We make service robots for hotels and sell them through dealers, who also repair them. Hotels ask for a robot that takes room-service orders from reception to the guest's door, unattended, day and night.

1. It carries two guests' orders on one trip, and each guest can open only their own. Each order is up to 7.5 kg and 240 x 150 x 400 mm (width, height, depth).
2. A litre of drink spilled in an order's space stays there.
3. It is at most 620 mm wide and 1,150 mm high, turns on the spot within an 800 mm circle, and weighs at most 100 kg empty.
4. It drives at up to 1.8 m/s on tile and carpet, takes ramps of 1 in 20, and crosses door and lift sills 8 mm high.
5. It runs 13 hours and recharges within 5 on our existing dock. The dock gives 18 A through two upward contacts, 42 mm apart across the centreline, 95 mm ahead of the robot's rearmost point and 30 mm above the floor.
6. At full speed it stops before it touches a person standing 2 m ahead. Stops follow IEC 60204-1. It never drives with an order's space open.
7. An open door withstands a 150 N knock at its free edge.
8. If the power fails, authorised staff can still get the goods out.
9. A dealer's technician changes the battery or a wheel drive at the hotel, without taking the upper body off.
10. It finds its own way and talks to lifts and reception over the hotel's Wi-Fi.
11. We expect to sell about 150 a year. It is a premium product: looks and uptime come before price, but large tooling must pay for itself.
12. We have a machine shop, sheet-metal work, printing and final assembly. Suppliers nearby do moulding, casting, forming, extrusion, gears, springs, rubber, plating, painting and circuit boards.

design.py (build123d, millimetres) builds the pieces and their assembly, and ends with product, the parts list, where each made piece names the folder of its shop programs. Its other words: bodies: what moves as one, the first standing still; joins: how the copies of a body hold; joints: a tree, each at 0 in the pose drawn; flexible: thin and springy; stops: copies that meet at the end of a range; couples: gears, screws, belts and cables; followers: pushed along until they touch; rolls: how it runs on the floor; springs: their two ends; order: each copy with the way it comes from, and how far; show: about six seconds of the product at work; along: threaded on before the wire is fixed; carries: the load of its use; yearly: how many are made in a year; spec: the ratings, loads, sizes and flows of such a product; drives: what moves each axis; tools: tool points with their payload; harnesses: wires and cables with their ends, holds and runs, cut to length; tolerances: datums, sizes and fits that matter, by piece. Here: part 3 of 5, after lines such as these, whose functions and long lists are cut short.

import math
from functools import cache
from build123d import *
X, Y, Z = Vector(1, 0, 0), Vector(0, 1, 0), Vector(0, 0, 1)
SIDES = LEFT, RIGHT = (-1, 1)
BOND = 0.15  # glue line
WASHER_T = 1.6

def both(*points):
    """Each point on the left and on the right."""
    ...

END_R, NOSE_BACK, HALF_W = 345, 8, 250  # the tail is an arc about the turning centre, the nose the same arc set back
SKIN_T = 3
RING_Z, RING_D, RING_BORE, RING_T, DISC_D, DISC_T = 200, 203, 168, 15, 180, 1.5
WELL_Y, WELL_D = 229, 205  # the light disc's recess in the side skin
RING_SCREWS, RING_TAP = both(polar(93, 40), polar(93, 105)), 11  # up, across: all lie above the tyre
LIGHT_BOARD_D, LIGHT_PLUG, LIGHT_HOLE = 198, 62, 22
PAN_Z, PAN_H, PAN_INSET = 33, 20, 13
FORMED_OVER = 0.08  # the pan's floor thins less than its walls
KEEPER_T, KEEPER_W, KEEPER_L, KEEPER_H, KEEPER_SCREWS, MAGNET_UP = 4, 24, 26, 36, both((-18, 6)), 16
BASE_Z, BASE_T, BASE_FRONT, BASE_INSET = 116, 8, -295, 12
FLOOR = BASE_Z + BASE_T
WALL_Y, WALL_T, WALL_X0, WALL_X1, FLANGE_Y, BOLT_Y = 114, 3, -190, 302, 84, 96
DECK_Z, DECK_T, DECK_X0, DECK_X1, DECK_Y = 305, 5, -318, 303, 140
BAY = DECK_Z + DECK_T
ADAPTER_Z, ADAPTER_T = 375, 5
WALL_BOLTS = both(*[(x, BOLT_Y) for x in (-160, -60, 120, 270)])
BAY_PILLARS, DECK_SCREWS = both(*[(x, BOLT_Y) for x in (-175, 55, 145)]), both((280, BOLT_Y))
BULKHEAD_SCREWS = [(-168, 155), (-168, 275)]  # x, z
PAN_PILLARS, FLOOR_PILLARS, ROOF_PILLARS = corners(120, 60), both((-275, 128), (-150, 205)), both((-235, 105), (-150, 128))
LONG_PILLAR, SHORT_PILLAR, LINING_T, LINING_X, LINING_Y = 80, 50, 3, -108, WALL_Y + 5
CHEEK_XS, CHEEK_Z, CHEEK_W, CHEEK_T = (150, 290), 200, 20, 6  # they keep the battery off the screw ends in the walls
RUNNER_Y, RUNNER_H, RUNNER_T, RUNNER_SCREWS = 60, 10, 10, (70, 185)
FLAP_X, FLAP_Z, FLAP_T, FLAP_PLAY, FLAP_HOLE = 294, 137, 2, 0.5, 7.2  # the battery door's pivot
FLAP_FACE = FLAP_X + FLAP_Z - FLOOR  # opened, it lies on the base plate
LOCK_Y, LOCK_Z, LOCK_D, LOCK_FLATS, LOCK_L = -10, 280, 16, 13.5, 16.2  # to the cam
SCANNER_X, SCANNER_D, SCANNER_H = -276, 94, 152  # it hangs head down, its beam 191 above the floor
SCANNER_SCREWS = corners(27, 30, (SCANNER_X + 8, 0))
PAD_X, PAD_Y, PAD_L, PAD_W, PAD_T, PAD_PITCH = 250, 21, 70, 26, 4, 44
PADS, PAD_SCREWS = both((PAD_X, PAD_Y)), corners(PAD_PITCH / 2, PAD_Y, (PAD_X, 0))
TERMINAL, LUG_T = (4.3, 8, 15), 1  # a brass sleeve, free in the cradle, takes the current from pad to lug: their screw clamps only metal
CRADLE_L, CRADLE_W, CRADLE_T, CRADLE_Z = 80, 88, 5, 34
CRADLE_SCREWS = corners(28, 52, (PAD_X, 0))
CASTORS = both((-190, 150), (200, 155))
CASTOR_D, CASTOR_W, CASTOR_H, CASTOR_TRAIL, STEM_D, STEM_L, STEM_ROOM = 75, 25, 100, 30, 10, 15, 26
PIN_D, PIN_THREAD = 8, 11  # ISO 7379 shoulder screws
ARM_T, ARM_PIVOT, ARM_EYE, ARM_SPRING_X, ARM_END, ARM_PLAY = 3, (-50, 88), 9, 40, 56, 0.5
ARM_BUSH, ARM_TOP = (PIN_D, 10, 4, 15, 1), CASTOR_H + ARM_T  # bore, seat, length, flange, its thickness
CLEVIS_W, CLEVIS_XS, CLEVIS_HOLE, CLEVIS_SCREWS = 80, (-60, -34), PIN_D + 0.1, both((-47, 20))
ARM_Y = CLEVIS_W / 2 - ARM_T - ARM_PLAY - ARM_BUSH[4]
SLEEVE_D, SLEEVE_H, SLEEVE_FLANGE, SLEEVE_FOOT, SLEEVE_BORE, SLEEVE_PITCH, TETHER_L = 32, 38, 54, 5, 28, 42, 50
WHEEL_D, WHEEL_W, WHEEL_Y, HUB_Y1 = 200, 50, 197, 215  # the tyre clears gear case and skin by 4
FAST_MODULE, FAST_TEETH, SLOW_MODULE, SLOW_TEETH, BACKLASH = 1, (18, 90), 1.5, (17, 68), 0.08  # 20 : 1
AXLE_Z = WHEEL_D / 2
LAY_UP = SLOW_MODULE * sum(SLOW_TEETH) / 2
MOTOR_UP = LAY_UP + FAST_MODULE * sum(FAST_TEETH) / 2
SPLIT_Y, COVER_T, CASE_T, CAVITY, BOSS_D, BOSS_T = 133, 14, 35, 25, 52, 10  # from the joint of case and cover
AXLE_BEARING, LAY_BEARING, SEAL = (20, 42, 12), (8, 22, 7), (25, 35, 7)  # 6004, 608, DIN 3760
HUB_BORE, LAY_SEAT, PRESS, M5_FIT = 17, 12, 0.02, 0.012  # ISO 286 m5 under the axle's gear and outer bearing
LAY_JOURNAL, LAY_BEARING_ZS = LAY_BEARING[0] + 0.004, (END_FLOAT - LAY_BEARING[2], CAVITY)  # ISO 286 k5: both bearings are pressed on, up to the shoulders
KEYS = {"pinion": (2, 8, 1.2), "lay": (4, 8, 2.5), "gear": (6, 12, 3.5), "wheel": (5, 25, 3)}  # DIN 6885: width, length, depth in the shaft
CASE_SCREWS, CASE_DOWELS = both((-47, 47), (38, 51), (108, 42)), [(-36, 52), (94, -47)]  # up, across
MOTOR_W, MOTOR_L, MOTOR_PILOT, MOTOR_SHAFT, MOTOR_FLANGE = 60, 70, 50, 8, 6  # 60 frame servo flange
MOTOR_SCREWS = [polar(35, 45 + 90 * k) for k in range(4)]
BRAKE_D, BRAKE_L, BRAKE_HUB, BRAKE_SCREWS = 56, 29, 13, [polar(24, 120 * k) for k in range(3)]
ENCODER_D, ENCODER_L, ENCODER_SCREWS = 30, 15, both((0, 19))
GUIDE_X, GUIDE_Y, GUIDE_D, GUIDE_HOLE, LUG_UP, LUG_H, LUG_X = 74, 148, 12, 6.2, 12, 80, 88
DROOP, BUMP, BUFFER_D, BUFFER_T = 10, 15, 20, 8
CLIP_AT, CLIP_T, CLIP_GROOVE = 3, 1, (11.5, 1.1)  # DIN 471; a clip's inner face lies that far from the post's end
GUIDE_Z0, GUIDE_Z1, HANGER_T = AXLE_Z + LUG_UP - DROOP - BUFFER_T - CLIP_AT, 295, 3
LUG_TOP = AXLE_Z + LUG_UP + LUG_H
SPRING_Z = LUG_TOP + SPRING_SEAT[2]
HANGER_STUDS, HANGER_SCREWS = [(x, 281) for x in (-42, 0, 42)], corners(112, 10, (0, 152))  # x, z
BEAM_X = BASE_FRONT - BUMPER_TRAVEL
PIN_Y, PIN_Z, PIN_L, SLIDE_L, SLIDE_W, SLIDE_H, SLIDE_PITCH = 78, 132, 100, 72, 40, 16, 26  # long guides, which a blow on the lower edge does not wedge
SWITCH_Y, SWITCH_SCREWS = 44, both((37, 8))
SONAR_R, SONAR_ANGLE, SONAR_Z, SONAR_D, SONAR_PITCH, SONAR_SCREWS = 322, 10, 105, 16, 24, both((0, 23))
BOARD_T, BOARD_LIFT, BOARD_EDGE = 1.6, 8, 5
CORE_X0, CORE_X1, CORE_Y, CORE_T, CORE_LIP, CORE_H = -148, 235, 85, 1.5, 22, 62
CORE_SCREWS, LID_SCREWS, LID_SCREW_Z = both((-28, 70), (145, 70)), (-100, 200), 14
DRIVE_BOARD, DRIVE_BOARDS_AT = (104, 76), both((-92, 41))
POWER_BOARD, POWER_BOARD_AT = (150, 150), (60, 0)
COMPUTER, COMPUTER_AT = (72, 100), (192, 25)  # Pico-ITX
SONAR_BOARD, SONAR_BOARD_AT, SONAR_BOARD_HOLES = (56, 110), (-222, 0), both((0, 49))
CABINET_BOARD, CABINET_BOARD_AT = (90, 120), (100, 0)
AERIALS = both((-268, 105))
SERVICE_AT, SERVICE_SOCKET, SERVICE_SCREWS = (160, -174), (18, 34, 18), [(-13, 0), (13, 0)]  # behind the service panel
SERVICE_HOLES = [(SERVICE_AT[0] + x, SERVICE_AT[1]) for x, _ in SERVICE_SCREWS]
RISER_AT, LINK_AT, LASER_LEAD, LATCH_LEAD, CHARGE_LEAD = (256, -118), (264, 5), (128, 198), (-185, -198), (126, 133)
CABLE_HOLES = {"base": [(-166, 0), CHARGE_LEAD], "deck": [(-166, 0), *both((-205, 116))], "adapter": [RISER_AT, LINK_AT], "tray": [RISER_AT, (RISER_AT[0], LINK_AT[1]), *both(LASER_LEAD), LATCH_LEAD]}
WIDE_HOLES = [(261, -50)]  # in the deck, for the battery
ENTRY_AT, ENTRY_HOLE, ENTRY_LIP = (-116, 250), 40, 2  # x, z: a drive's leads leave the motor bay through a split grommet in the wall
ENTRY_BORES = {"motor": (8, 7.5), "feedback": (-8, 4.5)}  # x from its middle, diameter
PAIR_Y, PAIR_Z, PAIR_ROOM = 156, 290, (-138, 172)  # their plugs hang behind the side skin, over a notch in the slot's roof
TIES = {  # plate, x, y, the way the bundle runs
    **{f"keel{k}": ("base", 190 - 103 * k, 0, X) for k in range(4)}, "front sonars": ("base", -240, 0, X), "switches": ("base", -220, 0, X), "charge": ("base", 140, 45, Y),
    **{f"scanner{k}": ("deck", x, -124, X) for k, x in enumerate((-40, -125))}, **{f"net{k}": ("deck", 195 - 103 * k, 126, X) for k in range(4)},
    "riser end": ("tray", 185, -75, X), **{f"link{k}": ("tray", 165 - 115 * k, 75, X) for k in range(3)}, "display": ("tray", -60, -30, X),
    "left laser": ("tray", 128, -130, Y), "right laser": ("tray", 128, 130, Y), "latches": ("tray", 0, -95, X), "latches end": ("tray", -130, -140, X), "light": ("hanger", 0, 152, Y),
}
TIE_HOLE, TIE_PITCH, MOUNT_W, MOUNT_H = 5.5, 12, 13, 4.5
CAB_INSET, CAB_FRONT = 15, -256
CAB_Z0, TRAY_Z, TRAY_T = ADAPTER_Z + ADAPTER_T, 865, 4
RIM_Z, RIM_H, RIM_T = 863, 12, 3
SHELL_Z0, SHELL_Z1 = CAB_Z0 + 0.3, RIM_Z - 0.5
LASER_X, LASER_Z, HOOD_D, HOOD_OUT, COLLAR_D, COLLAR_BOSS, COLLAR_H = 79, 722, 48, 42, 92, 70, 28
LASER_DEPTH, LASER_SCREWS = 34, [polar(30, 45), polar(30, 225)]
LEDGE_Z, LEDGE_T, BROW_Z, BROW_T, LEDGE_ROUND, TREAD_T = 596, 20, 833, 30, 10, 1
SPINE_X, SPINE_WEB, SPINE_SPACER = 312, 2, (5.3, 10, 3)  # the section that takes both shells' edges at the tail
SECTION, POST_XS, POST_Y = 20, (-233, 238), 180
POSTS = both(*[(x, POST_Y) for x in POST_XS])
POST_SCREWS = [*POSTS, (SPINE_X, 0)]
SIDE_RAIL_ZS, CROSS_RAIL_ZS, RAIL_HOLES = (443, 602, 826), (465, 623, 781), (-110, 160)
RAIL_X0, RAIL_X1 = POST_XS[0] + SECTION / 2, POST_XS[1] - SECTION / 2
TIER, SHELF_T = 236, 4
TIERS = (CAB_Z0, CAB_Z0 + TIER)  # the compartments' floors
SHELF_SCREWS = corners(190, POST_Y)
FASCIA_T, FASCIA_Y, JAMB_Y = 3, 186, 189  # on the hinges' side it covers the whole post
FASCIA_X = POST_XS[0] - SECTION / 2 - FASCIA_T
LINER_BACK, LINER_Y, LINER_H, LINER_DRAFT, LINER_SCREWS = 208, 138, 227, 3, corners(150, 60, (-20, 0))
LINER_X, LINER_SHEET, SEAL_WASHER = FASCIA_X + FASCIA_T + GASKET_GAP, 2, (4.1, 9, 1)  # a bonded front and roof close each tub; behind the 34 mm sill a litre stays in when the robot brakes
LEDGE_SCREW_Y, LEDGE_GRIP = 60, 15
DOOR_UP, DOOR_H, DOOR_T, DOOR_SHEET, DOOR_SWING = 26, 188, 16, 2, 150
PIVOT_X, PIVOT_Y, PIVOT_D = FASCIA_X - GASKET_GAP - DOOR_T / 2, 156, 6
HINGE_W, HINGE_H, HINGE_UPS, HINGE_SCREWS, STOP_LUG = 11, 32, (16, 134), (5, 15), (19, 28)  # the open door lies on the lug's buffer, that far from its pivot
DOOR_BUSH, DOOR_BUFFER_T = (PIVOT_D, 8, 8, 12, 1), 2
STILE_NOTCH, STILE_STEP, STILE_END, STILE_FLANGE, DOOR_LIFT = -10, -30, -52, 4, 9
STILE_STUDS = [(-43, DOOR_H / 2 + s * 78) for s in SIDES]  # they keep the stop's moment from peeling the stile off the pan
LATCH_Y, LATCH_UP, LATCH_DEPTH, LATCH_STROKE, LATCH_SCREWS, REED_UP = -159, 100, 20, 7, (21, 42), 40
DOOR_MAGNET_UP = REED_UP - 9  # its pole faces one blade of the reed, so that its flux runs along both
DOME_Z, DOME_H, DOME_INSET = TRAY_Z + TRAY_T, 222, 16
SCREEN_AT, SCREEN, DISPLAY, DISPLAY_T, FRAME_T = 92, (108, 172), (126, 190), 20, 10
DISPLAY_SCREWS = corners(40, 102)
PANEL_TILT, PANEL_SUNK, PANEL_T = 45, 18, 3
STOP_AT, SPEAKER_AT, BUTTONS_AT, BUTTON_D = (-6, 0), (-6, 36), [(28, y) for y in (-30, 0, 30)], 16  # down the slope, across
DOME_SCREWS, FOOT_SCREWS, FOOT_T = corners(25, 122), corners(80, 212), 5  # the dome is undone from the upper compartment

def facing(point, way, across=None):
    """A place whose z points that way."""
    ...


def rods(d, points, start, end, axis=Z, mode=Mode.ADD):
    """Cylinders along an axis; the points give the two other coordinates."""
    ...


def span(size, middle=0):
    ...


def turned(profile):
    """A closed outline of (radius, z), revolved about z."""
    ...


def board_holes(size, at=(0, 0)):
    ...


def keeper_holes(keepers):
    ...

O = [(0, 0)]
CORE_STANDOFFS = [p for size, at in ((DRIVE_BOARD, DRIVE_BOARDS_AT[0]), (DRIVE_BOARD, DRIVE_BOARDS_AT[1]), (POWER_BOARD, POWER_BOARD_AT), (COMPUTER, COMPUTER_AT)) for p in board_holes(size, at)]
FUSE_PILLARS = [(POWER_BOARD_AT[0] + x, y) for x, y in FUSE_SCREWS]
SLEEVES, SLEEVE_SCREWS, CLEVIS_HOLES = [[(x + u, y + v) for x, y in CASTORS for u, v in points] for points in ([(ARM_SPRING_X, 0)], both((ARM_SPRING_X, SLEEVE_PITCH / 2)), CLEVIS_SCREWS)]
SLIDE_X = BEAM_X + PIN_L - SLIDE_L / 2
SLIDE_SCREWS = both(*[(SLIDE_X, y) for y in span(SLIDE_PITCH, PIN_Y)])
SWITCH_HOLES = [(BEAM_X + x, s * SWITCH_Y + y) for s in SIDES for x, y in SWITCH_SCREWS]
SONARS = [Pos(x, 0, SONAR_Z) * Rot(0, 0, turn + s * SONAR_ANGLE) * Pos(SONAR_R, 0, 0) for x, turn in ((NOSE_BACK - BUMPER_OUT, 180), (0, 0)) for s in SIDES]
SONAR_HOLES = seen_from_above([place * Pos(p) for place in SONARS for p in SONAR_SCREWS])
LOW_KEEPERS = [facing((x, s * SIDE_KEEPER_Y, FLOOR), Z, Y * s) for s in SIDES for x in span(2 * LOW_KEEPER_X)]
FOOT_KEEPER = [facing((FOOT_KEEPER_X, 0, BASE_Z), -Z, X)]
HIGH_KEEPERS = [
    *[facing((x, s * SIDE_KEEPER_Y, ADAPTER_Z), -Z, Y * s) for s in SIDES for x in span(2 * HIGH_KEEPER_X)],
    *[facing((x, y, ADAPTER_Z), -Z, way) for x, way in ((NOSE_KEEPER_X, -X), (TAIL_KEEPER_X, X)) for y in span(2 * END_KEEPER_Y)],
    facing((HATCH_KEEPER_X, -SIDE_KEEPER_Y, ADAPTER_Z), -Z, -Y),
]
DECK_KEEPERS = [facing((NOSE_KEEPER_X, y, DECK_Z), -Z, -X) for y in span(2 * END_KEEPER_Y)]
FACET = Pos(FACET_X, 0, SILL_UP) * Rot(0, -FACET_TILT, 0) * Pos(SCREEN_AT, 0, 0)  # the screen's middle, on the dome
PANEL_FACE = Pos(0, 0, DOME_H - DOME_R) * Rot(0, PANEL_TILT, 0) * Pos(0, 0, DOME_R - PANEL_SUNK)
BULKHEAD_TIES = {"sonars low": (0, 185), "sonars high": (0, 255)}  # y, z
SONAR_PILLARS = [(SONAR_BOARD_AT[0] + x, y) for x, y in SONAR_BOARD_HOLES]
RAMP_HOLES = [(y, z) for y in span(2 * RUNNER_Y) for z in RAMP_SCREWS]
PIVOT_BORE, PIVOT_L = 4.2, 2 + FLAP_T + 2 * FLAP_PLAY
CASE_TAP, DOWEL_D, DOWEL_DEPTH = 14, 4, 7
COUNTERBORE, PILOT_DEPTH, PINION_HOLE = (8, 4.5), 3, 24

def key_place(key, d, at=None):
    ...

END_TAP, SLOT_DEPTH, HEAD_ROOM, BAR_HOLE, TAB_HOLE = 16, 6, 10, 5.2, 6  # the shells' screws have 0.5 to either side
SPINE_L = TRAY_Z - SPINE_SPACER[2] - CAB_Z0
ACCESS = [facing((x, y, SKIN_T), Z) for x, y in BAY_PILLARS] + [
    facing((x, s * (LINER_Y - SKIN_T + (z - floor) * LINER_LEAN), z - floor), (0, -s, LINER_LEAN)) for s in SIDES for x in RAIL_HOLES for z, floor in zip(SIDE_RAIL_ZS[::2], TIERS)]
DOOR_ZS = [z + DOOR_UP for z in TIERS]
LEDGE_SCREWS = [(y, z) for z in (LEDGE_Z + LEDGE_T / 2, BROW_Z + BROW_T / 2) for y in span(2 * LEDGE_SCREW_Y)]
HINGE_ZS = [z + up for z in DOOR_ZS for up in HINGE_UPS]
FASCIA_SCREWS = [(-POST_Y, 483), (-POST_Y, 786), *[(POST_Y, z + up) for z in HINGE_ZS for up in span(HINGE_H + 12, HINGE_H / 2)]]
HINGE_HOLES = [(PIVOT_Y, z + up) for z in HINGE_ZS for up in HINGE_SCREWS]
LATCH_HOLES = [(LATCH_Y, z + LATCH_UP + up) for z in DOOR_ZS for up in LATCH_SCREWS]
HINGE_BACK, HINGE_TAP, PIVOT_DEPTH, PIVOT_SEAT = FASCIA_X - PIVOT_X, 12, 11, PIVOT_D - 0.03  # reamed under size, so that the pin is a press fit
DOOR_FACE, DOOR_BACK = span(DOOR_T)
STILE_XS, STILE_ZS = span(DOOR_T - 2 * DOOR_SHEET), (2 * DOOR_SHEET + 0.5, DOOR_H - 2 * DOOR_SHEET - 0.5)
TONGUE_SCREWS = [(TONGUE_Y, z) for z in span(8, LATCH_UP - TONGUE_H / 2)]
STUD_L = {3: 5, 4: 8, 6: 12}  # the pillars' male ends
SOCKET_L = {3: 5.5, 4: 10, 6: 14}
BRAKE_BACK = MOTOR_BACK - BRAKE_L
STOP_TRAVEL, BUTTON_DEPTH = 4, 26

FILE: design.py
def make_stop_body():
    r = BUTTON_D / 2
    return turned([(0, -BUTTON_DEPTH), (r, -BUTTON_DEPTH), (r, 0), (11, 0), (11, 6), (5.05, 6), (5.05, -STOP_TRAVEL - 4), (0, -STOP_TRAVEL - 4)])


def make_stop_head():
    with BuildPart() as head:
        rods(30, O, 6 + STOP_TRAVEL, 20)
        fillet(head.edges().sort_by(Axis.Z)[-1], 5)
        rods(10, O, -4, 6 + STOP_TRAVEL)
    return head.part


def make_push_button():
    r = BUTTON_D / 2
    return turned([(0, -BUTTON_DEPTH), (r, -BUTTON_DEPTH), (r, 0), (9.5, 0), (9, 2), (6, 2), (6, 5), (5, 6), (0, 6)])


# ======== Where each copy stands; left comes before right, lower before upper
def level(points, z, way=Z):
    return [facing((x, y, z), way, X) for x, y in points]


def abeam(points, y, way=1):
    """At (x, z) on both sides, facing outward or, with way -1, inward."""
    return [facing((x, s * y, z), Y * s * way, Z) for s in SIDES for x, z in points]


def lengthwise(points, x, way=X):
    return [facing((x, y, z), way, Z) for y, z in points]


def on_guides(z, way=Z):
    return [drive * p for drive in DRIVES for p in level([(x, GUIDE_Y) for x in span(2 * GUIDE_X)], z, way)]


def on_pivots(*seats):
    """On each castor arm's pivot: how far outboard, and facing out (1) or in (-1)."""
    return [facing((x + ARM_PIVOT[0], y + s * out, ARM_PIVOT[1]), Y * s * way, Z) for x, y in CASTORS for s in [math.copysign(1, y)] for out, way in seats]


def geared(*places):
    return [drive * facing((0, SPLIT_Y, AXLE_Z), Y, Z) * p for drive in DRIVES for p in places or HOME]


def on_panel(points, z=0, way=Z):
    return [DOME * PANEL_FACE * p for p in level(points, z, way)]


HOME = [Location()]
DRIVES = [Rot(0, 0, 180), Location()]
LAY_AXIS, MOTOR_AXIS = Pos(LAY_UP, 0, 0), Pos(MOTOR_UP, 0, 0)
ROTOR = MOTOR_AXIS * Rot(0, 0, 180 / FAST_TEETH[0])
PINS = [(y, PIN_Z) for y in span(2 * PIN_Y)]
LOCK = facing((FLAP_FACE, LOCK_Y, LOCK_Z), X, Z)
KEEPERS = LOW_KEEPERS + FOOT_KEEPER + HIGH_KEEPERS + DECK_KEEPERS
LIGHTS, LASERS = abeam([(0, RING_Z)], WELL_Y), abeam([(LASER_X, LASER_Z)], HALF_W - CAB_INSET)
TABS = [(x, z) for z in SIDE_RAIL_ZS[::2] for x in RAIL_HOLES]
DOORS = [Pos(PIVOT_X, PIVOT_Y, z) for z in DOOR_ZS]
LATCHES = [Pos(FASCIA_X + FASCIA_T + LATCH_DEPTH / 2, LATCH_Y, z + LATCH_UP) for z in DOOR_ZS]
DOME = Pos(0, 0, DOME_Z)
SCREEN_PLACE = DOME * FACET * Pos(0, 0, -SKIN_T - BOND)
RAIL_FACE = POST_Y + SECTION / 2
MOUNTS = {  # tie mounts: what they stick to, where, facing which way, and the way the bundle runs
    "battery": ("Core tray-1", (210, -58, BAY + CORE_T), Z, X), "battery bus": ("Core tray-1", (200, -38, BAY + CORE_T), Z, X), "left aerial": ("Deck-1", (-264, 0, BAY), Z, Y),
    **{f"sonar link{k}": ("Deck-1", (x, 97, BAY), Z, X) for k, x in enumerate((-40, -130))}, **{f"aerials{k}": ("Deck-1", (-145 + 120 * k, 111, BAY), Z, X) for k in range(4)},
    **{f"{name} rail{k}": (f"Cross rail-{k + 1}", (POST_XS[1] + SECTION / 2, at[1], z), X, Z) for name, at in (("riser", RISER_AT), ("link", LINK_AT)) for k, z in enumerate(CROSS_RAIL_ZS)},
    **{name: (f"Side rail-{rail}", (LASER_LEAD[0], s * RAIL_FACE, SIDE_RAIL_ZS[2]), Y * s, Z) for name, rail, s in (("left rail", 3, LEFT), ("right rail", 6, RIGHT))},
    "service": ("Adapter plate-1", (266, -50, ADAPTER_Z), -Z, Y), "riser": ("Adapter plate-1", (195, -138, ADAPTER_Z), -Z, X),
    "panel": ("Operator panel-1", on_panel([(-12, -42)], -PANEL_T)[0].position, -Plane(PANEL_FACE).z_dir, Y),
    **{f"door rail{k}": (f"Side rail-{k + 1}", (LATCH_LEAD[0], -RAIL_FACE, SIDE_RAIL_ZS[k]), -Y, Z) for k in (1, 2)},
}
PLACES = {
    # Chassis
    "Base plate": [Pos(0, 0, BASE_Z)],
    "Left wall": HOME,
    "Right wall": HOME,
    "Bulkhead": HOME,
    "Deck": [Pos(0, 0, DECK_Z)],
    "Wall nut": level(WALL_BOLTS, FLOOR + WALL_T),
    "Wall bolt": level(WALL_BOLTS, BASE_Z, -Z),
    "Deck nut": level(sorted(BAY_PILLARS + DECK_SCREWS, key=lambda p: p[1]), DECK_Z - WALL_T, -Z),
    "Deck screw": level(DECK_SCREWS, BAY),
    "Bay pillar": level(BAY_PILLARS, BAY),
    "Bulkhead nut": abeam(BULKHEAD_SCREWS, WALL_Y - 2 * WALL_T, -1),
    "Bulkhead screw": abeam(BULKHEAD_SCREWS, WALL_Y),
    "Hanger stud": abeam(HANGER_STUDS, WALL_Y - WALL_T),
    "Hanger clinch nut": abeam(HANGER_SCREWS, WALL_Y - WALL_T, -1),
    "Hanger washer": abeam(HANGER_STUDS + HANGER_SCREWS, WALL_Y + HANGER_T),
    "Hanger nut": abeam(HANGER_STUDS, WALL_Y + HANGER_T + WASHER_T),
    "Hanger screw": abeam(HANGER_SCREWS, WALL_Y + HANGER_T + WASHER_T),
    "Belly pan": [Pos(0, 0, PAN_Z)],
    "Pan pillar": level(PAN_PILLARS, BASE_Z, -Z),
    "Pan screw": level(PAN_PILLARS, PAN_Z - FORMED_OVER, -Z),
    "Slot floor": [Pos(0, 0, FLOOR + SHORT_PILLAR)],
    "Floor pillar": level(FLOOR_PILLARS, FLOOR),
    "Floor screw": level(FLOOR_PILLARS, FLOOR + SHORT_PILLAR + LINING_T),
    "Slot roof": [Pos(0, 0, DECK_Z - LONG_PILLAR - LINING_T)],
    "Roof pillar": level(ROOF_PILLARS, DECK_Z, -Z),
    "Roof screw": level(ROOF_PILLARS, DECK_Z - LONG_PILLAR - LINING_T, -Z),
    "Base grommet": level(CABLE_HOLES["base"], FLOOR),
    "Deck grommet": level(CABLE_HOLES["deck"], BAY),
    "Wide grommet": level(WIDE_HOLES, BAY),
    "Entry grommet": [facing((ENTRY_AT[0], s * WALL_Y, ENTRY_AT[1]), Y * s, X) for s in SIDES],
    # Battery and charging
    "Battery": [Pos(0, 0, FLOOR + RUNNER_H)],
    "Battery runner": [Pos(0, s * RUNNER_Y, FLOOR) for s in SIDES],
    "Runner screw": level(both(*[(x, RUNNER_Y) for x in RUNNER_SCREWS]), BASE_Z, -Z),
    "Battery cheek": abeam([(sum(CHEEK_XS) / 2, CHEEK_Z)], WALL_Y - WALL_T, -1),
    "Battery door": HOME,
    "Battery pad": [facing((FLAP_FACE - FLAP_T, 0, FLAP_Z + 24), -X, Z)],
    "Door runner": lengthwise([(y, 0) for y in span(2 * RUNNER_Y)], FLAP_FACE - FLAP_T, -X),
    "Door runner screw": lengthwise(RAMP_HOLES, FLAP_FACE),
    "Pivot bush": abeam([(FLAP_X, FLAP_Z)], WALL_Y + PIVOT_L, -1),
    "Pivot nut": abeam([(FLAP_X, FLAP_Z)], WALL_Y - WALL_T, -1),
    "Pivot screw": abeam([(FLAP_X, FLAP_Z)], WALL_Y + PIVOT_L),
    "Lock body": [LOCK],
    "Lock plug": [LOCK],
    "Lock cam": [LOCK],
    "Cam screw": [LOCK * facing(Z * (-LOCK_L - 2), -Z)],
    "Lock nut": [LOCK * facing(Z * -FLAP_T, -Z)],
    "Charge cradle": [Pos(PAD_X, 0, CRADLE_Z)],
    "Cradle screw": level(CRADLE_SCREWS, BASE_Z - CRADLE_T, -Z),
    "Charge pad": level(PADS, CRADLE_Z, -Z),
    "Pad screw": level(PAD_SCREWS, CRADLE_Z - PAD_T, -Z),
    "Pad nut": level(PAD_SCREWS, CRADLE_Z + CRADLE_T),
    "Terminal screw": level(PADS, CRADLE_Z - PAD_T, -Z),
    "Terminal sleeve": level(PADS, CRADLE_Z),
    "Terminal washer": level(PADS, CRADLE_Z + TERMINAL[2] + LUG_T),
    "Terminal nut": level(PADS, CRADLE_Z + TERMINAL[2] + LUG_T + 0.5),
    # Castors
    "Castor sleeve": level(SLEEVES, FLOOR),
    "Sleeve screw": level(SLEEVE_SCREWS, FLOOR + SLEEVE_FOOT),
    "Castor spring": level(SLEEVES, ARM_TOP),
    "Castor tether": level(SLEEVES, CASTOR_H + TETHER_L, -Z),
    "Castor clevis": level(CASTORS, 0),
    "Clevis screw": level(CLEVIS_HOLES, BASE_Z - ARM_T, -Z),
    "Castor arm": level(CASTORS, 0),
    "Arm bush": on_pivots((ARM_Y, 1), (-ARM_Y, -1)),
    "Arm pin": on_pivots((-CLEVIS_W / 2, 1)),
    "Arm nut": on_pivots((-CLEVIS_W / 2, -1)),
    "Stem nut": level(CASTORS, ARM_TOP),
    "Castor head": level(CASTORS, CASTOR_H),
    "Castor fork": level(CASTORS, CASTOR_H),
    "Castor wheel": level(CASTORS, CASTOR_H),
    # Drive units
    "Drive hanger": DRIVES,
    "Guide post": on_guides(GUIDE_Z0),
    "Circlip": [place * Pos(0, 0, z) for place in on_guides(0) for z in (GUIDE_Z0 + CLIP_AT - CLIP_T, GUIDE_Z1 - CLIP_AT)],
    "Upper guide screw": on_guides(GUIDE_Z1 + HANGER_T),
    "Lower guide screw": on_guides(GUIDE_Z0 - HANGER_T, -Z),
    "Upper guide bush": on_guides(LUG_TOP),
    "Lower guide bush": on_guides(LUG_TOP - LUG_H, -Z),
    "Buffer": [place * Pos(0, 0, z) for place in on_guides(0) for z in (GUIDE_Z0 + CLIP_AT, SPRING_Z + BUMP)],
    "Spring guide": on_guides(GUIDE_Z1 - CLIP_AT, -Z),
    "Spring seat": on_guides(LUG_TOP),
    "Drive spring": on_guides(SPRING_Z),
    "Gear case": geared(),
    "Gear cover": geared(),
    "Cover screw": geared(*level(CASE_SCREWS, COUNTERBORE[1] - COVER_T, -Z)),
    "Cover dowel": geared(*level(CASE_DOWELS, DOWEL_DEPTH - 1, -Z)),
    "Axle": geared(),
    "Axle gear": geared(),
    "Gear key": geared(key_place("gear", AXLE_BEARING[0])),
    "Axle bearing inner": geared(Pos(0, 0, -AXLE_BEARING[2]), Pos(0, 0, CAVITY)),
    "Axle bearing outer": geared(Pos(0, 0, -AXLE_BEARING[2]), Pos(0, 0, CAVITY)),
    "Hub ring": geared(Pos(0, 0, CAVITY + AXLE_BEARING[2])),
    "Shaft seal": geared(Pos(0, 0, CASE_T + BOSS_T - SEAL[2])),
    "Drive wheel": geared(),
    "Wheel key": geared(key_place("wheel", HUB_BORE)),
    "Wheel washer": geared(Pos(0, 0, HUB_Y1 - SPLIT_Y)),
    "Wheel screw": geared(Pos(0, 0, HUB_Y1 - SPLIT_Y + 2)),
    "Layshaft": geared(LAY_AXIS),
    "Lay gear": geared(LAY_AXIS),
    "Lay key": geared(LAY_AXIS * key_place("lay", LAY_SEAT)),
    "Lay bearing inner": geared(*[Pos(LAY_UP, 0, z) for z in LAY_BEARING_ZS]),
    "Lay bearing outer": geared(*[Pos(LAY_UP, 0, z) for z in LAY_BEARING_ZS]),
    "Motor stator": geared(MOTOR_AXIS),
    "Motor rotor": geared(ROTOR),
    "Motor screw": geared(*[MOTOR_AXIS * p for p in level(MOTOR_SCREWS, -COVER_T - MOTOR_FLANGE, -Z)]),
    "Motor pinion": geared(ROTOR),
    "Pinion key": geared(ROTOR * key_place("pinion", MOTOR_SHAFT)),
    "Brake key": geared(ROTOR * key_place("pinion", MOTOR_SHAFT, "brake")),
    "Brake body": geared(MOTOR_AXIS),
    "Brake disc": geared(ROTOR),
    "Brake hub": geared(ROTOR),
    "Brake screw": geared(*[MOTOR_AXIS * p for p in level(BRAKE_SCREWS, BRAKE_BACK, -Z)]),
    "Encoder body": geared(MOTOR_AXIS),
    "Encoder disc": geared(ROTOR),
    "Encoder screw": geared(*[MOTOR_AXIS * p for p in level(ENCODER_SCREWS, BRAKE_BACK - 2, -Z)]),
    # Bumper and sensors
    "Bumper skin": HOME,
    "Bumper beam": HOME,
    "Bumper guide": level(both((SLIDE_X, PIN_Y)), FLOOR),
    "Guide screw": level(SLIDE_SCREWS, FLOOR + SLIDE_H),
    "Bumper pin": lengthwise(PINS, BEAM_X),
    "Pin insert": lengthwise(PINS, BEAM_X),
    "Bumper spring": lengthwise(PINS, BEAM_X),
    "Bumper switch": level(both((BEAM_X, SWITCH_Y)), FLOOR),
    "Switch plunger": level(both((BEAM_X, SWITCH_Y)), FLOOR),
    "Switch screw": level(SWITCH_HOLES, FLOOR + 14),
    "Sonar pair": SONARS,
    "Sonar insert": level(SONAR_HOLES[:4], BASE_Z, -Z),
    "Sonar screw": level(SONAR_HOLES, 2 * SONAR_Z - BASE_Z, -Z),
    "Scanner": [Pos(SCANNER_X, 0, DECK_Z)],
    "Scanner screw": level(SCANNER_SCREWS, BAY),
    "Aerial": level(AERIALS, BAY),
    # Core
    "Core tray": [Pos(0, 0, BAY)],
    "Core lid": [Pos(0, 0, BAY)],
    "Core screw": level(CORE_SCREWS, BAY + CORE_T),
    "Lid nut": abeam([(x, BAY + LID_SCREW_Z) for x in LID_SCREWS], CORE_Y - CORE_T, -1),
    "Lid screw": abeam([(x, BAY + LID_SCREW_Z) for x in LID_SCREWS], CORE_Y + CORE_T),
    "Core standoff": level(CORE_STANDOFFS, BAY),
    "Core board screw": level(CORE_STANDOFFS, BAY + BOARD_LIFT + BOARD_T),
    "Drive board": level(DRIVE_BOARDS_AT, BAY + BOARD_LIFT),
    "Power board": level([POWER_BOARD_AT], BAY + BOARD_LIFT),
    "Computer": level([COMPUTER_AT], BAY + BOARD_LIFT),
    "Fuse pillar": level(FUSE_PILLARS, BAY),
    "Fuse pillar screw": level(FUSE_PILLARS, BAY + BOARD_LIFT + BOARD_T),
    "Sonar board": level([SONAR_BOARD_AT], BAY + BOARD_LIFT),
    "Sonar board pillar": level(SONAR_PILLARS, BAY),
    "Sonar board screw": level(SONAR_PILLARS, BAY + BOARD_LIFT + BOARD_T),
    # Skins
    "Left skin": HOME,
    "Right skin": HOME,
    "Nose skin": HOME,
    "Tail skin": HOME,
    "Rear band": HOME,
    "Service panel": HOME,
    "Left lower strip": HOME,
    "Left upper strip": HOME,
    "Left rear strip": HOME,
    "Right lower strip": HOME,
    "Right upper strip": HOME,
    "Right rear strip": HOME,
    "Nose rib": HOME,
    "Tail frame": HOME,
    "Skin keeper": KEEPERS,
    "Lower keeper screw": [k * p for k in LOW_KEEPERS + FOOT_KEEPER for p in level(KEEPER_SCREWS, -BASE_T, -Z)],
    "Upper keeper screw": level(keeper_holes(HIGH_KEEPERS), CAB_Z0),
    "Deck keeper screw": level(keeper_holes(DECK_KEEPERS), BAY),
    "Skin magnet": [k * facing(Z * MAGNET_UP, X) for k in KEEPERS],
    "Light board": LIGHTS,
    "Light ring": [p * Pos(0, 0, BOARD_T) for p in LIGHTS],
    "Disc cover": [p * Pos(0, 0, BOARD_T + RING_T) for p in LIGHTS],
    "Light screw": [p * q for p in LIGHTS for q in level(RING_SCREWS, -SKIN_T, -Z)],
    # Cabinet frame
    "Adapter plate": [Pos(0, 0, ADAPTER_Z)],
    "Adapter screw": level(BAY_PILLARS, CAB_Z0),
    "Adapter grommet": level(CABLE_HOLES["adapter"], CAB_Z0),
    "Service socket": level([SERVICE_AT], ADAPTER_Z),

    "Socket screw": level(SERVICE_HOLES, ADAPTER_Z - 2, -Z),
    "Frame post": level(POSTS, CAB_Z0),
    "Spine": [Pos(SPINE_X, 0, CAB_Z0)],
    "Spine spacer": [Pos(SPINE_X, 0, CAB_Z0 + SPINE_L)],
    "Side rail": [facing((RAIL_X0, s * POST_Y, z), X, Z) for s in SIDES for z in SIDE_RAIL_ZS],
    "Cross rail": [facing((POST_XS[1], SECTION / 2 - POST_Y, z), Y, Z) for z in CROSS_RAIL_ZS],
    "Side rail screw": [facing((x, s * POST_Y, z), way) for s in SIDES for x, way in ((RAIL_X0 - SECTION + SLOT_DEPTH, -X), (RAIL_X1 + SECTION - SLOT_DEPTH, X)) for z in SIDE_RAIL_ZS],
    "Cross rail screw": abeam([(POST_XS[1], z) for z in CROSS_RAIL_ZS], POST_Y + SECTION / 2),
    "Post foot screw": level(POST_SCREWS, ADAPTER_Z, -Z),
    "Post head screw": level(POST_SCREWS, DOME_Z),
    "Shelf": [Pos(0, 0, TIERS[1] - SHELF_T)],
    "Shelf nut": level(SHELF_SCREWS, TIERS[1] - SHELF_T),
    "Shelf screw": level(SHELF_SCREWS, TIERS[1]),
    "Top tray": [Pos(0, 0, TRAY_Z)],
    "Tray grommet": level(CABLE_HOLES["tray"], DOME_Z),
    "Tie mount": [facing(*place) for _, *place in MOUNTS.values()],
    "Liner": [Pos(0, 0, z) for z in TIERS],
    "Liner front": [Pos(LINER_X, 0, z) for z in TIERS],
    "Liner roof": [Pos(0, 0, z + LINER_H + BOND) for z in TIERS],
    "Liner gasket": lengthwise([(0, z + DOOR_H / 2) for z in DOOR_ZS], LINER_X, -X),
    "Liner washer": [p for z in TIERS for p in level(LINER_SCREWS, z + SKIN_T)],
    "Liner screw": [p for z in TIERS for p in level(LINER_SCREWS, z + SKIN_T + SEAL_WASHER[2])],
    "Cover cap": [Pos(0, 0, z) * place for z in TIERS for place in ACCESS],
    "Roof cap": [p for z in TIERS for p in level(DOME_SCREWS, z + LINER_H + BOND, -Z)],
    # Shell
    "Left shell": [Pos(0, 0, SHELL_Z0)],
    "Right shell": [Pos(0, 0, SHELL_Z0)],
    "Shell tab": abeam(TABS, POST_Y + SECTION / 2),
    "Tab insert": abeam(TABS, POST_Y + SECTION / 2, -1),
    "Tab screw": abeam(TABS, POST_Y - SECTION / 2, -1),
    "Side laser": LASERS,
    "Laser collar": LASERS,
    "Laser screw": [p * q for p in LASERS for q in level(LASER_SCREWS, -SKIN_T - LASER_DEPTH, -Z)],
    # Front and doors
    "Fascia": [Pos(FASCIA_X, 0, 0)],
    "Fascia nut": lengthwise(FASCIA_SCREWS, FASCIA_X + FASCIA_T, -X),
    "Fascia screw": lengthwise(FASCIA_SCREWS, FASCIA_X, -X),
    "Ledge": [Pos(0, 0, LEDGE_Z)],
    "Brow": [Pos(0, 0, BROW_Z)],
    "Ledge nut": lengthwise(LEDGE_SCREWS, FASCIA_X + FASCIA_T),
    "Ledge screw": lengthwise(LEDGE_SCREWS, FASCIA_X - LEDGE_GRIP, -X),
    "Tread": [Pos(0, 0, z) for z in TIERS],
    "Door gasket": lengthwise([(0, z + DOOR_H / 2) for z in DOOR_ZS], FASCIA_X, -X),
    "Hinge block": [Pos(PIVOT_X, PIVOT_Y, z) for z in HINGE_ZS],
    "Hinge pin": [Pos(PIVOT_X, PIVOT_Y, z + HINGE_H - PIVOT_DEPTH + 1) for z in HINGE_ZS],
    "Hinge screw": lengthwise(HINGE_HOLES, FASCIA_X + FASCIA_T),
    "Door buffer": [Pos(PIVOT_X, PIVOT_Y, z) * Rot(0, 0, -DOOR_SWING) * facing((DOOR_FACE - DOOR_BUFFER_T, -sum(STOP_LUG) / 2, HINGE_H / 2), X, Z) for z in HINGE_ZS],
    "Door pan": DOORS,
    "Hinge stile": DOORS,
    "Stile stud": [door * p for door in DOORS for p in lengthwise(STILE_STUDS, DOOR_FACE)],
    "Stile nut": [door * p for door in DOORS for p in lengthwise(STILE_STUDS, STILE_XS[0] + STILE_FLANGE)],
    "Latch stile": DOORS,
    "Latch tongue": DOORS,
    "Tongue screw": [door * p for door in DOORS for p in lengthwise(TONGUE_SCREWS, STILE_XS[0], -X)],
    "Door lining": DOORS,
    "Door bush": [facing((PIVOT_X, PIVOT_Y, z + HINGE_H + DOOR_BUSH[4]), -Z) for z in HINGE_ZS],
    "Door magnet": lengthwise([(LATCH_Y, z + DOOR_MAGNET_UP) for z in DOOR_ZS], PIVOT_X + STILE_XS[1], -X),
    "Door switch": [Pos(FASCIA_X + FASCIA_T, LATCH_Y, z + REED_UP) for z in DOOR_ZS],
    "Latch body": LATCHES,
    "Latch bolt": LATCHES,
    "Latch nut": lengthwise(LATCH_HOLES, FASCIA_X, -X),
    "Latch screw": lengthwise(LATCH_HOLES, FASCIA_X + FASCIA_T + LATCH_DEPTH),
    # Dome
    "Cabinet board": level([CABINET_BOARD_AT], DOME_Z + BOARD_LIFT),
    "Cabinet board pillar": level(board_holes(CABINET_BOARD, CABINET_BOARD_AT), DOME_Z),
    "Cabinet board screw": level(board_holes(CABINET_BOARD, CABINET_BOARD_AT), DOME_Z + BOARD_LIFT + BOARD_T),
    "Rim": [Pos(0, 0, RIM_Z + RIM_H / 2)],
    "Dome": [DOME],
    "Dome rib": [DOME * Rot(0, 0, turn) for turn in (0, 180)],
    "Dome insert": level(FOOT_SCREWS, DOME_Z + FOOT_T, -Z),
    "Dome foot": [DOME * Rot(0, 0, turn) for turn in (0, 180)],
    "Foot screw": level(FOOT_SCREWS, DOME_Z, -Z),
    "Dome screw": level(DOME_SCREWS, TRAY_Z, -Z),
    "Display frame": [SCREEN_PLACE],
    "Display": [SCREEN_PLACE],
    "Display insert": [SCREEN_PLACE * p for p in level(DISPLAY_SCREWS, -FRAME_T, -Z)],
    "Display screw": [SCREEN_PLACE * p for p in level(DISPLAY_SCREWS, -FRAME_T - 2, -Z)],
    "Operator panel": [DOME],
    "Stop body": on_panel([STOP_AT]),
    "Stop head": on_panel([STOP_AT]),
    "Push button": on_panel(BUTTONS_AT),
    "Button nut": on_panel([STOP_AT, *BUTTONS_AT], -PANEL_T, -Z),
    "Speaker": on_panel([SPEAKER_AT], -PANEL_T, -Z),
}


def placed(name, piece):
    return [place * piece for place in PLACES[name]]


# ======== Materials, bought parts and the lists that describe the product
ALLOY, SHEET = "aluminium 6061-T6", "aluminium 5052-H32"
BLACK, BLACK_PAINT, PALE, PURPLE = "black plastic", "black paint", "#d9d3cc plastic", "#29111f paint"
PITCH = {3: 0.5, 4: 0.7, 5: 0.8, 6: 1, 10: 1.5, 16: 1}


def made(folder, material, finish):
    return {"folder": folder, "material": material, "finish": finish}


def unit(name, material, finish, grams, *threads):
    return {"bought": name, "material": material, "finish": finish, "grams": grams, **({"threads": threads} if threads else {})}


def thread(d, start, end, male=False):
    return {"male": male, "d": d, "pitch": PITCH[d], "from": start, "to": end}


def tapped(d, points, start, end):
    return [thread(d, (*p, start), (*p, end)) for p in points]


def spacer(d, length, grams):
    return unit(f"hexagon spacer M{d} x {length}, male and female", "zinc steel", "zinc steel", grams, thread(d, (0, 0, 0), (0, 0, -STUD_L[d]), True), *tapped(d, O, length, length - SOCKET_L[d]))


def grommet(hole, plate):
    return unit(f"nylon snap bush for a {hole} mm hole in {plate} mm plate", "PA6", BLACK, round(0.005 * hole * (plate + 6), 1))


def shoulder(length):
    return unit(f"shoulder screw ISO 7379 {PIN_D} x {length}, M6", "alloy steel 42CrMo4", "blackened steel", round(7 + 0.4 * length), thread(6, (0, 0, 0), (0, 0, -PIN_THREAD), True))


def key(name):
    width, length, _ = KEYS[name]
    return unit(f"parallel key DIN 6885 A {width} x {width} x {length}", "steel C45", "steel", round(0.007 * width**2 * length, 1))


CASTOR = "swivel castor, stem or bolt hole 75 x 25, M10 x 15, 60 kg"
SERVO = "brushless servo motor 24 V 200 W, 60 frame, 0.56 N m, 3500 rpm, Hall sensors, 8 mm shaft at both ends"
BRAKE = "spring-applied brake 0.3 N m, 24 V 9 W, closes in 25 ms when switched on the DC side, with counter plate, square hub of bore 8, and encoder holes"
ENCODER = "incremental kit encoder 5 V, 500 lines, RS-422 line driver on twisted pairs, slip-on hub, bore 8"
SWITCH = "plunger limit switch, 2 NC, 24 V 1 A, opens at 1.5 of 16 mm travel, spring return"
LATCH = "motor-driven slam bolt 12 V 5 W, geared, stroke 7, pulls 20 N, 8 N spring return, with a contact that closes in the last 1.5 mm of the throw"
STOP = "emergency stop button 16 mm, low 30 mm head, twist release, 2 NC"
CAM_LOCK = "quarter-turn key lock M16 x 16, flats 13.5, with a 30 mm screw-on cam"
GUIDE_BUSH = unit("linear ball bush KH 1228, 12 x 19 x 28, sealed and greased", "steel", "steel", 19)
LARGE_WASHER = unit("large washer ISO 7094 M6, 22 x 2", "zinc steel", "zinc steel", 5)
PANEL_NUT = unit("panel nut M16 x 1", "brass C360", "nickel", 3, *tapped(16, O, 0, 3))
SLOT_NUT = unit("slot nut M5, slot 6, with a spring ball that keeps it in place", "zinc steel", "zinc steel", 2, *tapped(5, O, -0.6, -5.4))
COVER_CAP = unit("self-adhesive cover cap 24 mm", "ABS", "white plastic", 0.25)


def every(*names):
    return [f"{name}-{k + 1}" for name in names for k in range(len(PLACES[name]))]


def share(k, *names, of=2):
    """The copies that belong to the k-th of several like sub-assemblies."""
    return [copy for name in names for n in [len(PLACES[name]) // of] for copy in every(name)[k * n : (k + 1) * n]]


def place_of(copy):
    name, _, number = copy.rpartition("-")
    return PLACES[name][int(number) - 1]


def spot(copy, *point):
    """A point of a copy, in the product."""
    return (place_of(copy) * Pos(*(point or (0, 0, 0)))).position


def way_of(copy, way=Z):
    return spot(copy, *way) - spot(copy)


def joined(how, name, *hosts):
    """Joins the copies of a piece to their hosts, an equal number to each."""
    copies, hosts = every(name), every(*hosts)
    return [[copy, hosts[k * len(hosts) // len(copies)], how] for k, copy in enumerate(copies)]


def pairs(how, *pieces_and_hosts):
    return [join for name, host in pieces_and_hosts for join in joined(how, name, host)]


def put(copies, way=None, travel=60, **words):
    return {"put": [copies] if isinstance(copies, str) else copies, **({"from": way, "travel": travel} if way else {}), **words}


def fit(copies, travel=30, sign=1):
    """Steps that bring each copy in along its own axis."""
    ways = {}
    for copy in copies:
        ways.setdefault(tuple(round(v, 5) for v in way_of(copy) * sign), []).append(copy)
    return [put(group, way, travel) for way, group in ways.items()]


def through_mouth(copies):
    """Steps that bring each copy through the middle of its compartment's mouth, then along its own axis."""
    ways = {}
    for copy in copies:
        last = way_of(copy) * 30
        at = spot(copy) + last
        ways.setdefault((*(round(v, 3) for v in last), round(-at.Y), round(DOOR_UP + DOOR_H / 2 - (at.Z - CAB_Z0) % TIER)), []).append(copy)
    return [put(group, path=[last, Y * aside + Z * rise, X * -560]) for (*last, aside, rise), group in ways.items()]


def group(name, first, *steps):
    return {"group": name, "steps": [put(first), *steps]}


def joint(kind, name, on, copy, axis, limits=None, at=(), **words):
    return {"name": name, "type": kind, "on": on, "moves": name, "at": spot(copy, *at), "axis": axis, **({"range": limits} if limits else {}), **words}


def spring(copy, data, start, end):
    return {"copy": copy, "from": [start, spot(copy)], "to": [end, spot(copy, 0, 0, data["fitted_length"])]}


HANDS, LEVELS, QUARTERS = list(enumerate(("left", "right"))), list(enumerate(("lower", "upper"))), list(enumerate(("front left", "rear left", "front right", "rear right")))
MAGNET_HOSTS = ["Left lower strip", "Left rear strip", "Right lower strip", "Right rear strip", "Tail frame", "Left upper strip", "Left rear strip", "Right upper strip", "Right rear strip",
                "Nose rib", "Nose rib", "Tail frame", "Tail frame", "Service panel", "Nose rib", "Nose rib"]


def magnets_of(start):
    return fit([copy for copy, host in zip(every("Skin magnet"), MAGNET_HOSTS) if host.startswith(start)], 20, -1)


def mounts_on(*starts):
    return [copy for copy, (host, *_) in zip(every("Tie mount"), MOUNTS.values()) if host.startswith(starts)]


def arm_steps(k, name):
    own = lambda *names: share(k, *names, of=4)
    return [group(name, own("Castor arm"), *fit(own("Arm bush"))), put("@" + name, -Z), *fit(own("Arm pin"), 110), *fit(own("Arm nut"))]


def drive_steps(k, hand):
    own, out = lambda *names: share(k, *names), Y * SIDES[k]
    bearing = lambda name, end: [own(f"{name} bearing {ring}")[end] for ring in ("inner", "outer")]
    return [
        group(f"{hand} axle", own("Axle"), *fit(own("Gear key")), put(own("Axle gear"), out, 90)),
        group(f"{hand} layshaft", own("Layshaft"), *fit(own("Lay key")), put(own("Lay gear"), -out), put(bearing("Lay", 0), -out), put(bearing("Lay", 1), out)),
        group(f"{hand} cover", own("Gear cover"), put(bearing("Axle", 0), out)),
        group(f"{hand} motor", own("Motor stator", "Motor rotor"), *fit(own("Pinion key", "Brake key"), 50), put(own("Motor pinion"), out), put(own("Brake body", "Brake disc", "Brake hub"), -out),
              *fit(own("Brake screw"), 50), put(own("Encoder body", "Encoder disc"), -out), *fit(own("Encoder screw"))),
        group(f"{hand} gearbox", own("Gear case"), *fit(own("Upper guide bush", "Lower guide bush"), 110), put(bearing("Axle", 1), -out), *fit(own("Cover dowel")),
              put(f"@{hand} axle", -out, 100), put(own("Hub ring"), out),  # the case is still open, so the axle's inner end stands on the anvil
              put(f"@{hand} layshaft", -out), put(f"@{hand} cover", -out), *fit(own("Cover screw")), put(own("Shaft seal"), out),
              put(f"@{hand} motor", -out), *fit(own("Motor screw"), 130), put(own("Guide post"), Z, 220), put(own("Buffer")[::2], -Z), put(own("Circlip")[::2], -Z),
              put(own("Spring seat"), Z, 120), put(own("Buffer")[1::2], Z, 100), put(own("Drive spring"), Z, 120), put(own("Spring guide"), Z, 100), put(own("Circlip")[1::2], Z)),
        group(f"{hand} drive", own("Drive hanger"), put(f"@{hand} gearbox", out, 180), *fit(own("Upper guide screw", "Lower guide screw")),
              *fit(own("Wheel key")), put(own("Drive wheel"), out), put(own("Wheel washer"), out), *fit(own("Wheel screw"))),
        put(f"@{hand} drive", out, 260),
    ]


def wall_steps(k, hand):
    own = lambda *names: share(k, *names)
    return [group(f"{hand} wall", f"{hand.title()} wall-1", *fit(own("Wall nut", "Deck nut", "Hanger clinch nut", "Pivot nut", "Battery cheek")), *fit(own("Hanger stud"), 50, -1)), put(f"@{hand} wall", Z, 200)]


def shell_steps(k, hand):
    """The tabs are screwed to the rails first, and the shell is bonded to them where it fits."""
    own, out = lambda *names: share(k, *names), Y * SIDES[k]
    tabs = enumerate(zip(own("Shell tab"), own("Tab insert")), 1)
    return [
        *[step for n, (tab, nut) in tabs for step in (group(f"{hand} tab {n}", tab, *fit([nut])), put(f"@{hand} tab {n}", out))], *fit(own("Tab screw"), 40),
        group(f"{hand} shell", f"{hand.title()} shell-1", put(own("Laser collar"), out), put(own("Side laser"), -out, 300), *fit(own("Laser screw"), 260)),
        put(f"@{hand} shell", out, 260),
    ]


def skin_steps(k, hand):
    own, out, name = lambda *names: share(k, *names), Y * SIDES[k], hand.title()
    return [
        group(f"{hand} skin", f"{name} skin-1", put([f"{name} {which} strip-1" for which in ("lower", "upper", "rear")], -out), *magnets_of(name),
              put(own("Light board"), out), put(own("Light ring"), out), *fit(own("Light screw")), put(own("Disc cover"), out)),
        put(f"@{hand} skin", out),
    ]


def liner_steps(k, name):
    own = lambda *names: share(k, *names)
    return [group(f"{name} liner", own("Liner"), put(own("Liner roof"), Z), put(own("Liner front"), -X), put(own("Liner gasket"), -X)), put(f"@{name} liner", -X, 560)]


def door_steps(k, name):
    own = lambda *names: share(k, *names)
    return [
        group(f"{name} stile", own("Hinge stile"), put(own("Door bush"), path=[Z * -10, Y * 30])),
        group(f"{name} catch", own("Latch stile"), put(own("Latch tongue"), X), *fit(own("Tongue screw"))),
        group(f"{name} door", own("Door pan"), put(own("Stile stud"), -X), put(f"@{name} stile", X), *fit(own("Stile nut")), put(f"@{name} catch", X), put(own("Door magnet"), X), put(own("Door lining"), X)),
        put(f"@{name} door", path=[Z * DOOR_LIFT, X * -150]),
    ]


# ======== Wiring
# BAT, 25.6 V (29.2 V full), 24 A (45 A peak): from the battery, which has its own 30 A fuse, to the power board. The dock's 18 A come in from the pads by a relay and a 25 A fuse.
# VM, 2 x 10.3 A: BAT behind a 15 A fuse for each drive board's bridge. No contact lies in it, so the braking current always returns to the battery.
# +24V, 3.6 A: BAT behind a 4 A fuse or, by a diode of its own, the dock, which so wakes a flat robot. It feeds the scanner, the drive boards' logic, SAFE, and the cabinet board with both side lasers and the stop button.
# SAFE, 0.8 A: +24V through two force-guided relays in series. It alone feeds the brakes and the bridges' gate drivers: without it there is no torque, and the brakes close at any speed.
#   Each relay's coil is fed through one channel of the stop button, and holds itself through the bumper's switches, both VALID lines and the ramp monitor. Any of them drops the relays at once.
#   Zener clamps on the relays' and the brakes' coils close the brakes 35 ms later.
#   The controller sets the relays again only if both feedback contacts (gold-plated, 12 V, 8 mA) have closed and, after the stop button, ON is pressed.
#   Each output holds one relay through a timer of 1.5 s, so the brakes close at rest; the ramp monitor closes them at once if the wheels do not slow.
# SPEED_A to D: each wheel's encoder, push-pull at 24 V, to the scanner, which takes its field by the faster wheel: 1.8 m at 1.8 m/s, 0.8 m at 1 m/s (the limit among guests), 0.45 m at 0.5 m/s,
#   0.1 m round nose and flanks at a creep, at rest and turning on the spot. Only while both wheels report backing is it the flanks alone.
# VALID_L, R: high while a drive board's receiver finds both of its encoder's pairs driven; a broken or shorted wire, or a dead encoder, takes it low.
# DOOR0, 1: a bolt's contact and its door's reed switch in series, closed only when the door is shut and locked. The robot does not set off, and stops, without both.
# RELEASE, 0.8 A: +24V through the release button and a diode straight to each brake, so that a stopped robot can be pushed.
# ON wakes the battery by its own input; OFF asks the controller, which shuts the battery down over the bus.
# +12V, 2 A, on the power board: computer (which runs and watches its own fan), light discs, charge relay and the 5 V rail. +12V, 2 A, on the cabinet board: display, latches, amplifier.
# +5V, 1 A: the sonar board with four sonars. Each drive board makes 5 V for its Hall sensors and encoder; the boards make their own 3.3 V.
BUS, RISER = "+24V GND CANH CANL RELEASE SAFE", "+24V GND CANH CANL STOP_A STOP_B ON OFF RELEASE GND"
SAFETY = "+24V GND OSSD_A OSSD_B SPEED_A SPEED_B SPEED_C SPEED_D"
HALLS, TRACKS = "+5V GND HALL_A HALL_B HALL_C", "+5V GND ENC_A ENC_AN ENC_B ENC_BN"
SOCKETS = {  # kind, x, y, turn, nets from pin 1 on
    "Power board": {
        "J1": ("XT90", 60.5, -48, 270, "GND BAT"), "J2": ("XT90", 51, 60.5, 0, "GND CHARGE"), "J3": ("XT60-F", -69, -20, 90, "GND VM_L"), "J4": ("XT60-F", -69, 20, 90, "GND VM_R"),
        "J5": ("XH", -69, -49, 90, f"{BUS} SPEED_A SPEED_B VALID_L"), "J6": ("XH", -69, 44, 90, f"{BUS} SPEED_C SPEED_D VALID_R"), "J7": ("XH", 68, 10, 90, "+12V GND CANH CANL"), "J8": ("PH", 68, -26, 90, "GND CANH CANL ON"),
        "J9": ("Micro-Fit", -52, -67, 0, SAFETY), "J10": ("PH", -52, 69, 0, "+5V GND SONAR_TX SONAR_RX BUMP"),
        "J11": ("PH", -32, -69, 0, "+12V GND LIGHT"), "J12": ("PH", -32, 69, 0, "+12V GND LIGHT"), "J13": ("Micro-Fit", 65, -154, 90, RISER)},
    "Drive board": {
        "J1": ("XT60-M", 46, 10, 90, "GND VM"), "J2": ("XH", 46, -14, 90, f"{BUS} SPEED_A SPEED_B VALID"), "J3": ("Mini-Fit", -43, 14, 270, "U V W COIL - BRAKE"),
        "J4": ("Micro-Fit", -44, -14, 90, f"{HALLS} - {TRACKS}")},
    "Sonar board": {
        "J1": ("PH", 21, 38, 90, "+5V GND SONAR_TX SONAR_RX BUMP"), **{f"J{k + 2}": ("PH", 21, y, 90, f"+5V GND PING{k} ECHO{k}") for k, y in enumerate((-37, 22, -22, 7))},
        "J6": ("XH", 21, -7.5, 90, "GND LOOP LOOP BUMP")},
    "Light board": {"J1": ("PH", LIGHT_PLUG, 0, 90, "+12V GND LIGHT")},
    "Cabinet board": {
        "J1": ("Micro-Fit", 37, -16, 90, RISER), "J2": ("Micro-Fit", 37, 24, 90, "+24V STOP_A +24V STOP_B ON GND OFF GND RELEASE +24V SPEAKER GND"),
        "J3": ("Micro-Fit", -15, -52, 0, "+12V COIL0 DOOR0 GND +12V COIL1 DOOR1 GND"), "J4": ("XH", 24, -53, 0, "+24V GND FIELD0"), "J5": ("XH", 24, 53, 0, "+24V GND FIELD1"),
        "J6": ("XH", -39, -20, 90, "+12V GND AUDIO GND")},
}
PLATES = {"base": ("Base plate-1", BASE_Z, FLOOR), "deck": ("Deck-1", DECK_Z, BAY), "tray": ("Top tray-1", TRAY_Z, DOME_Z), "hanger": (None, GUIDE_Z1, GUIDE_Z1 + HANGER_T)}
FREE_LENGTHS = {
    "Battery": [60, 160], "Battery bus": [90, 140], "Charging": [165, 78, 150, 170, 150],
    "Left motor lead": [140, 180, 62], "Left feedback lead": [160, 215, 67], "Left motor": [110, 100], "Left feedback": [115, 85],
    "Right motor lead": [140, 180, 62], "Right feedback lead": [160, 215, 67], "Right motor": [110, 72], "Right feedback": [115, 110],
    "Left drive supply": [56], "Left drive bus": [50], "Left light": [135, 140], "Left laser": [95, 120, 130],
    "Right drive supply": [66], "Right drive bus": [55], "Right light": [130, 140], "Right laser": [95, 120, 130], "Computer supply": [50], "Scanner supply": [100, 90, 175],
    "Scanner network": [150, 105, 105, 105, 200], "Aerials": [95, 195, 115, 122, 122, 122, 80, 90], "Sonar link": [80, 95, 110],
    "Sonars and bumper": [100, 100, 145, 145, 70, 70, 105, 105, 105, 125, 150, 100, 75, 80, 65, 50, 50, 45, 45], "Riser": [95, 175, 160, 160, 190, 115],
    "Display network": [155, 160, 160, 220, 117, 117, 350], "Display supply": [145, 350], "Operator panel": [420, 80, 45, 70, 60, 70, 75],
    "Service network": [130, 160], "Doors": [130, 150, 120, 233, 120, 190, 125, 200],
}
POWER, SONAR, CABINET, PC = "Power board-1", "Sonar board-1", "Cabinet board-1", "Computer-1"


def plug(copy, ref, **words):
    return {"board": copy, "ref": ref, **words}


def port(copy, by, at, out, row, **words):
    """A socket or the leads of a bought unit, in the unit's own coordinates."""
    return {"on": copy, "by": by, "at": spot(copy, *at), "out": way_of(copy, out), "row": way_of(copy, row), **words}


def ties(lift, *names, copy=None, side=RIGHT):
    """Ties on a plate; the bundle's middle lies that far over it or, if negative, under it."""
    return {name: {"tie": copy or host, "at": (x, side * y, faces[lift > 0] + lift), "along": way} for name in names for plate, x, y, way in [TIES[name]] for host, *faces in [PLATES[plate]]}


def upright(copy, *at):
    return {"tie": copy, "at": at, "along": Z}


def bulkhead_ties(lift, *names):
    return {name: upright("Bulkhead-1", WALL_X0 + WALL_T + lift, *BULKHEAD_TIES[name]) for name in names}


def mounts(lift, *names):
    return {name: {"tie": copy, "at": spot(copy, 0, 0, MOUNT_H + lift), "along": way_of(copy, X)} for name, copy in zip(MOUNTS, every("Tie mount")) if name in names}


def row(name, count):
    return [f"{name}{k}" for k in range(count)]


def wires(a, b, nets, size, amps, first=1, signal=0.05):
    """One wire for each net, from a's pin `first` on to b's pin 1 on; amps flow in the supply's wires."""
    colours = iter(("yellow", "blue", "white", "orange", "violet", "grey", "brown"))
    colour = lambda net: "black" if net == "GND" else "red" if net.startswith(("+", "VM", "BAT", "CHARGE")) else next(colours)
    return [[net, f"{a}.{first + k}", f"{b}.{k + 1}", f"{size} {(c := colour(net))}", amps if c in ("red", "black") else 0.8 if net in ("RELEASE", "SAFE") else signal] for k, net in enumerate(nets.split())]


def harness(name, after, ends, holds, *runs, **contents):
    """The free lengths go in behind each end and hold, in turn."""
    lengths = iter(FREE_LENGTHS[name])
    measured = lambda via: [item for stop in via[:-1] for item in ([stop, next(lengths)] if isinstance(stop, str) else [stop])] + [via[-1]]
    runs = [{**run, "via": measured(run["via"])} if isinstance(run, dict) else measured(run) for run in runs]
    return {"name": name, "after": after, "ends": ends, "holds": holds, "runs": runs, **contents}


def covered(cover, *via):
    return {"via": via, "cover": cover}


def ethernet(y):
    return port(PC, "RJ45", (COMPUTER[0] / 2, y, 9.5), X, Y)


PATCH_CORD = [{"kind": "Cat6", "d": 3.8, "from": "a", "to": "b", "amps": 0.1}]
HCS_AMPS = 11  # Mini-Fit Plus HCS contacts with AWG16, in a housing for six
BAY_WIRED, BASE_WIRED, CABINET_WIRED = "Guide screw-1", "Sonar board screw-1", "Cabinet board screw-1"  # the motor bay is wired while it is still open from above


def drive_cable(k, name, ref, housing, up, lift, leads, cover, cores, **rating):
    """A drive unit's leads, which loop to the wall's grommet and end in a plug outside it, and the cable from that plug to the drive board."""
    s, title, x = SIDES[k], f"{HANDS[k][1].title()} {name}", ENTRY_AT[0] + ENTRY_BORES[name][0]
    half = lambda out, other: {"by": housing, "at": (x, s * PAIR_Y, PAIR_Z), "out": out, "row": Y, "mates": f"{other}.pair", **rating}
    entry = {"by": f"Entry grommet-{k + 1}", "at": (x, s * (WALL_Y - WALL_T / 2), ENTRY_AT[1]), "along": Y}
    post = share(k, "Bay pillar")[0]
    return [
        harness(f"{title} lead", BAY_WIRED, {"pair": half(-Z, title), **leads}, {"entry": entry},
                *[covered(cover, end, (x + 15, lead["at"].Y - s * 8, lead["at"].Z + 12), "entry") for end, lead in leads.items()], ["entry", "pair"], wires=cores),
        harness(title, BASE_WIRED, {"a": plug(f"Drive board-{k + 1}", ref, **rating), "pair": half(Z, f"{title} lead")}, {"pillar": upright(post, *spot(post, lift, 0, up))},
                covered("braid", "pair", "pillar"), ["pillar", "a"], wires=[[net, pin.replace("pair", "a"), pin, *rest] for net, pin, _, *rest in cores]),
    ]
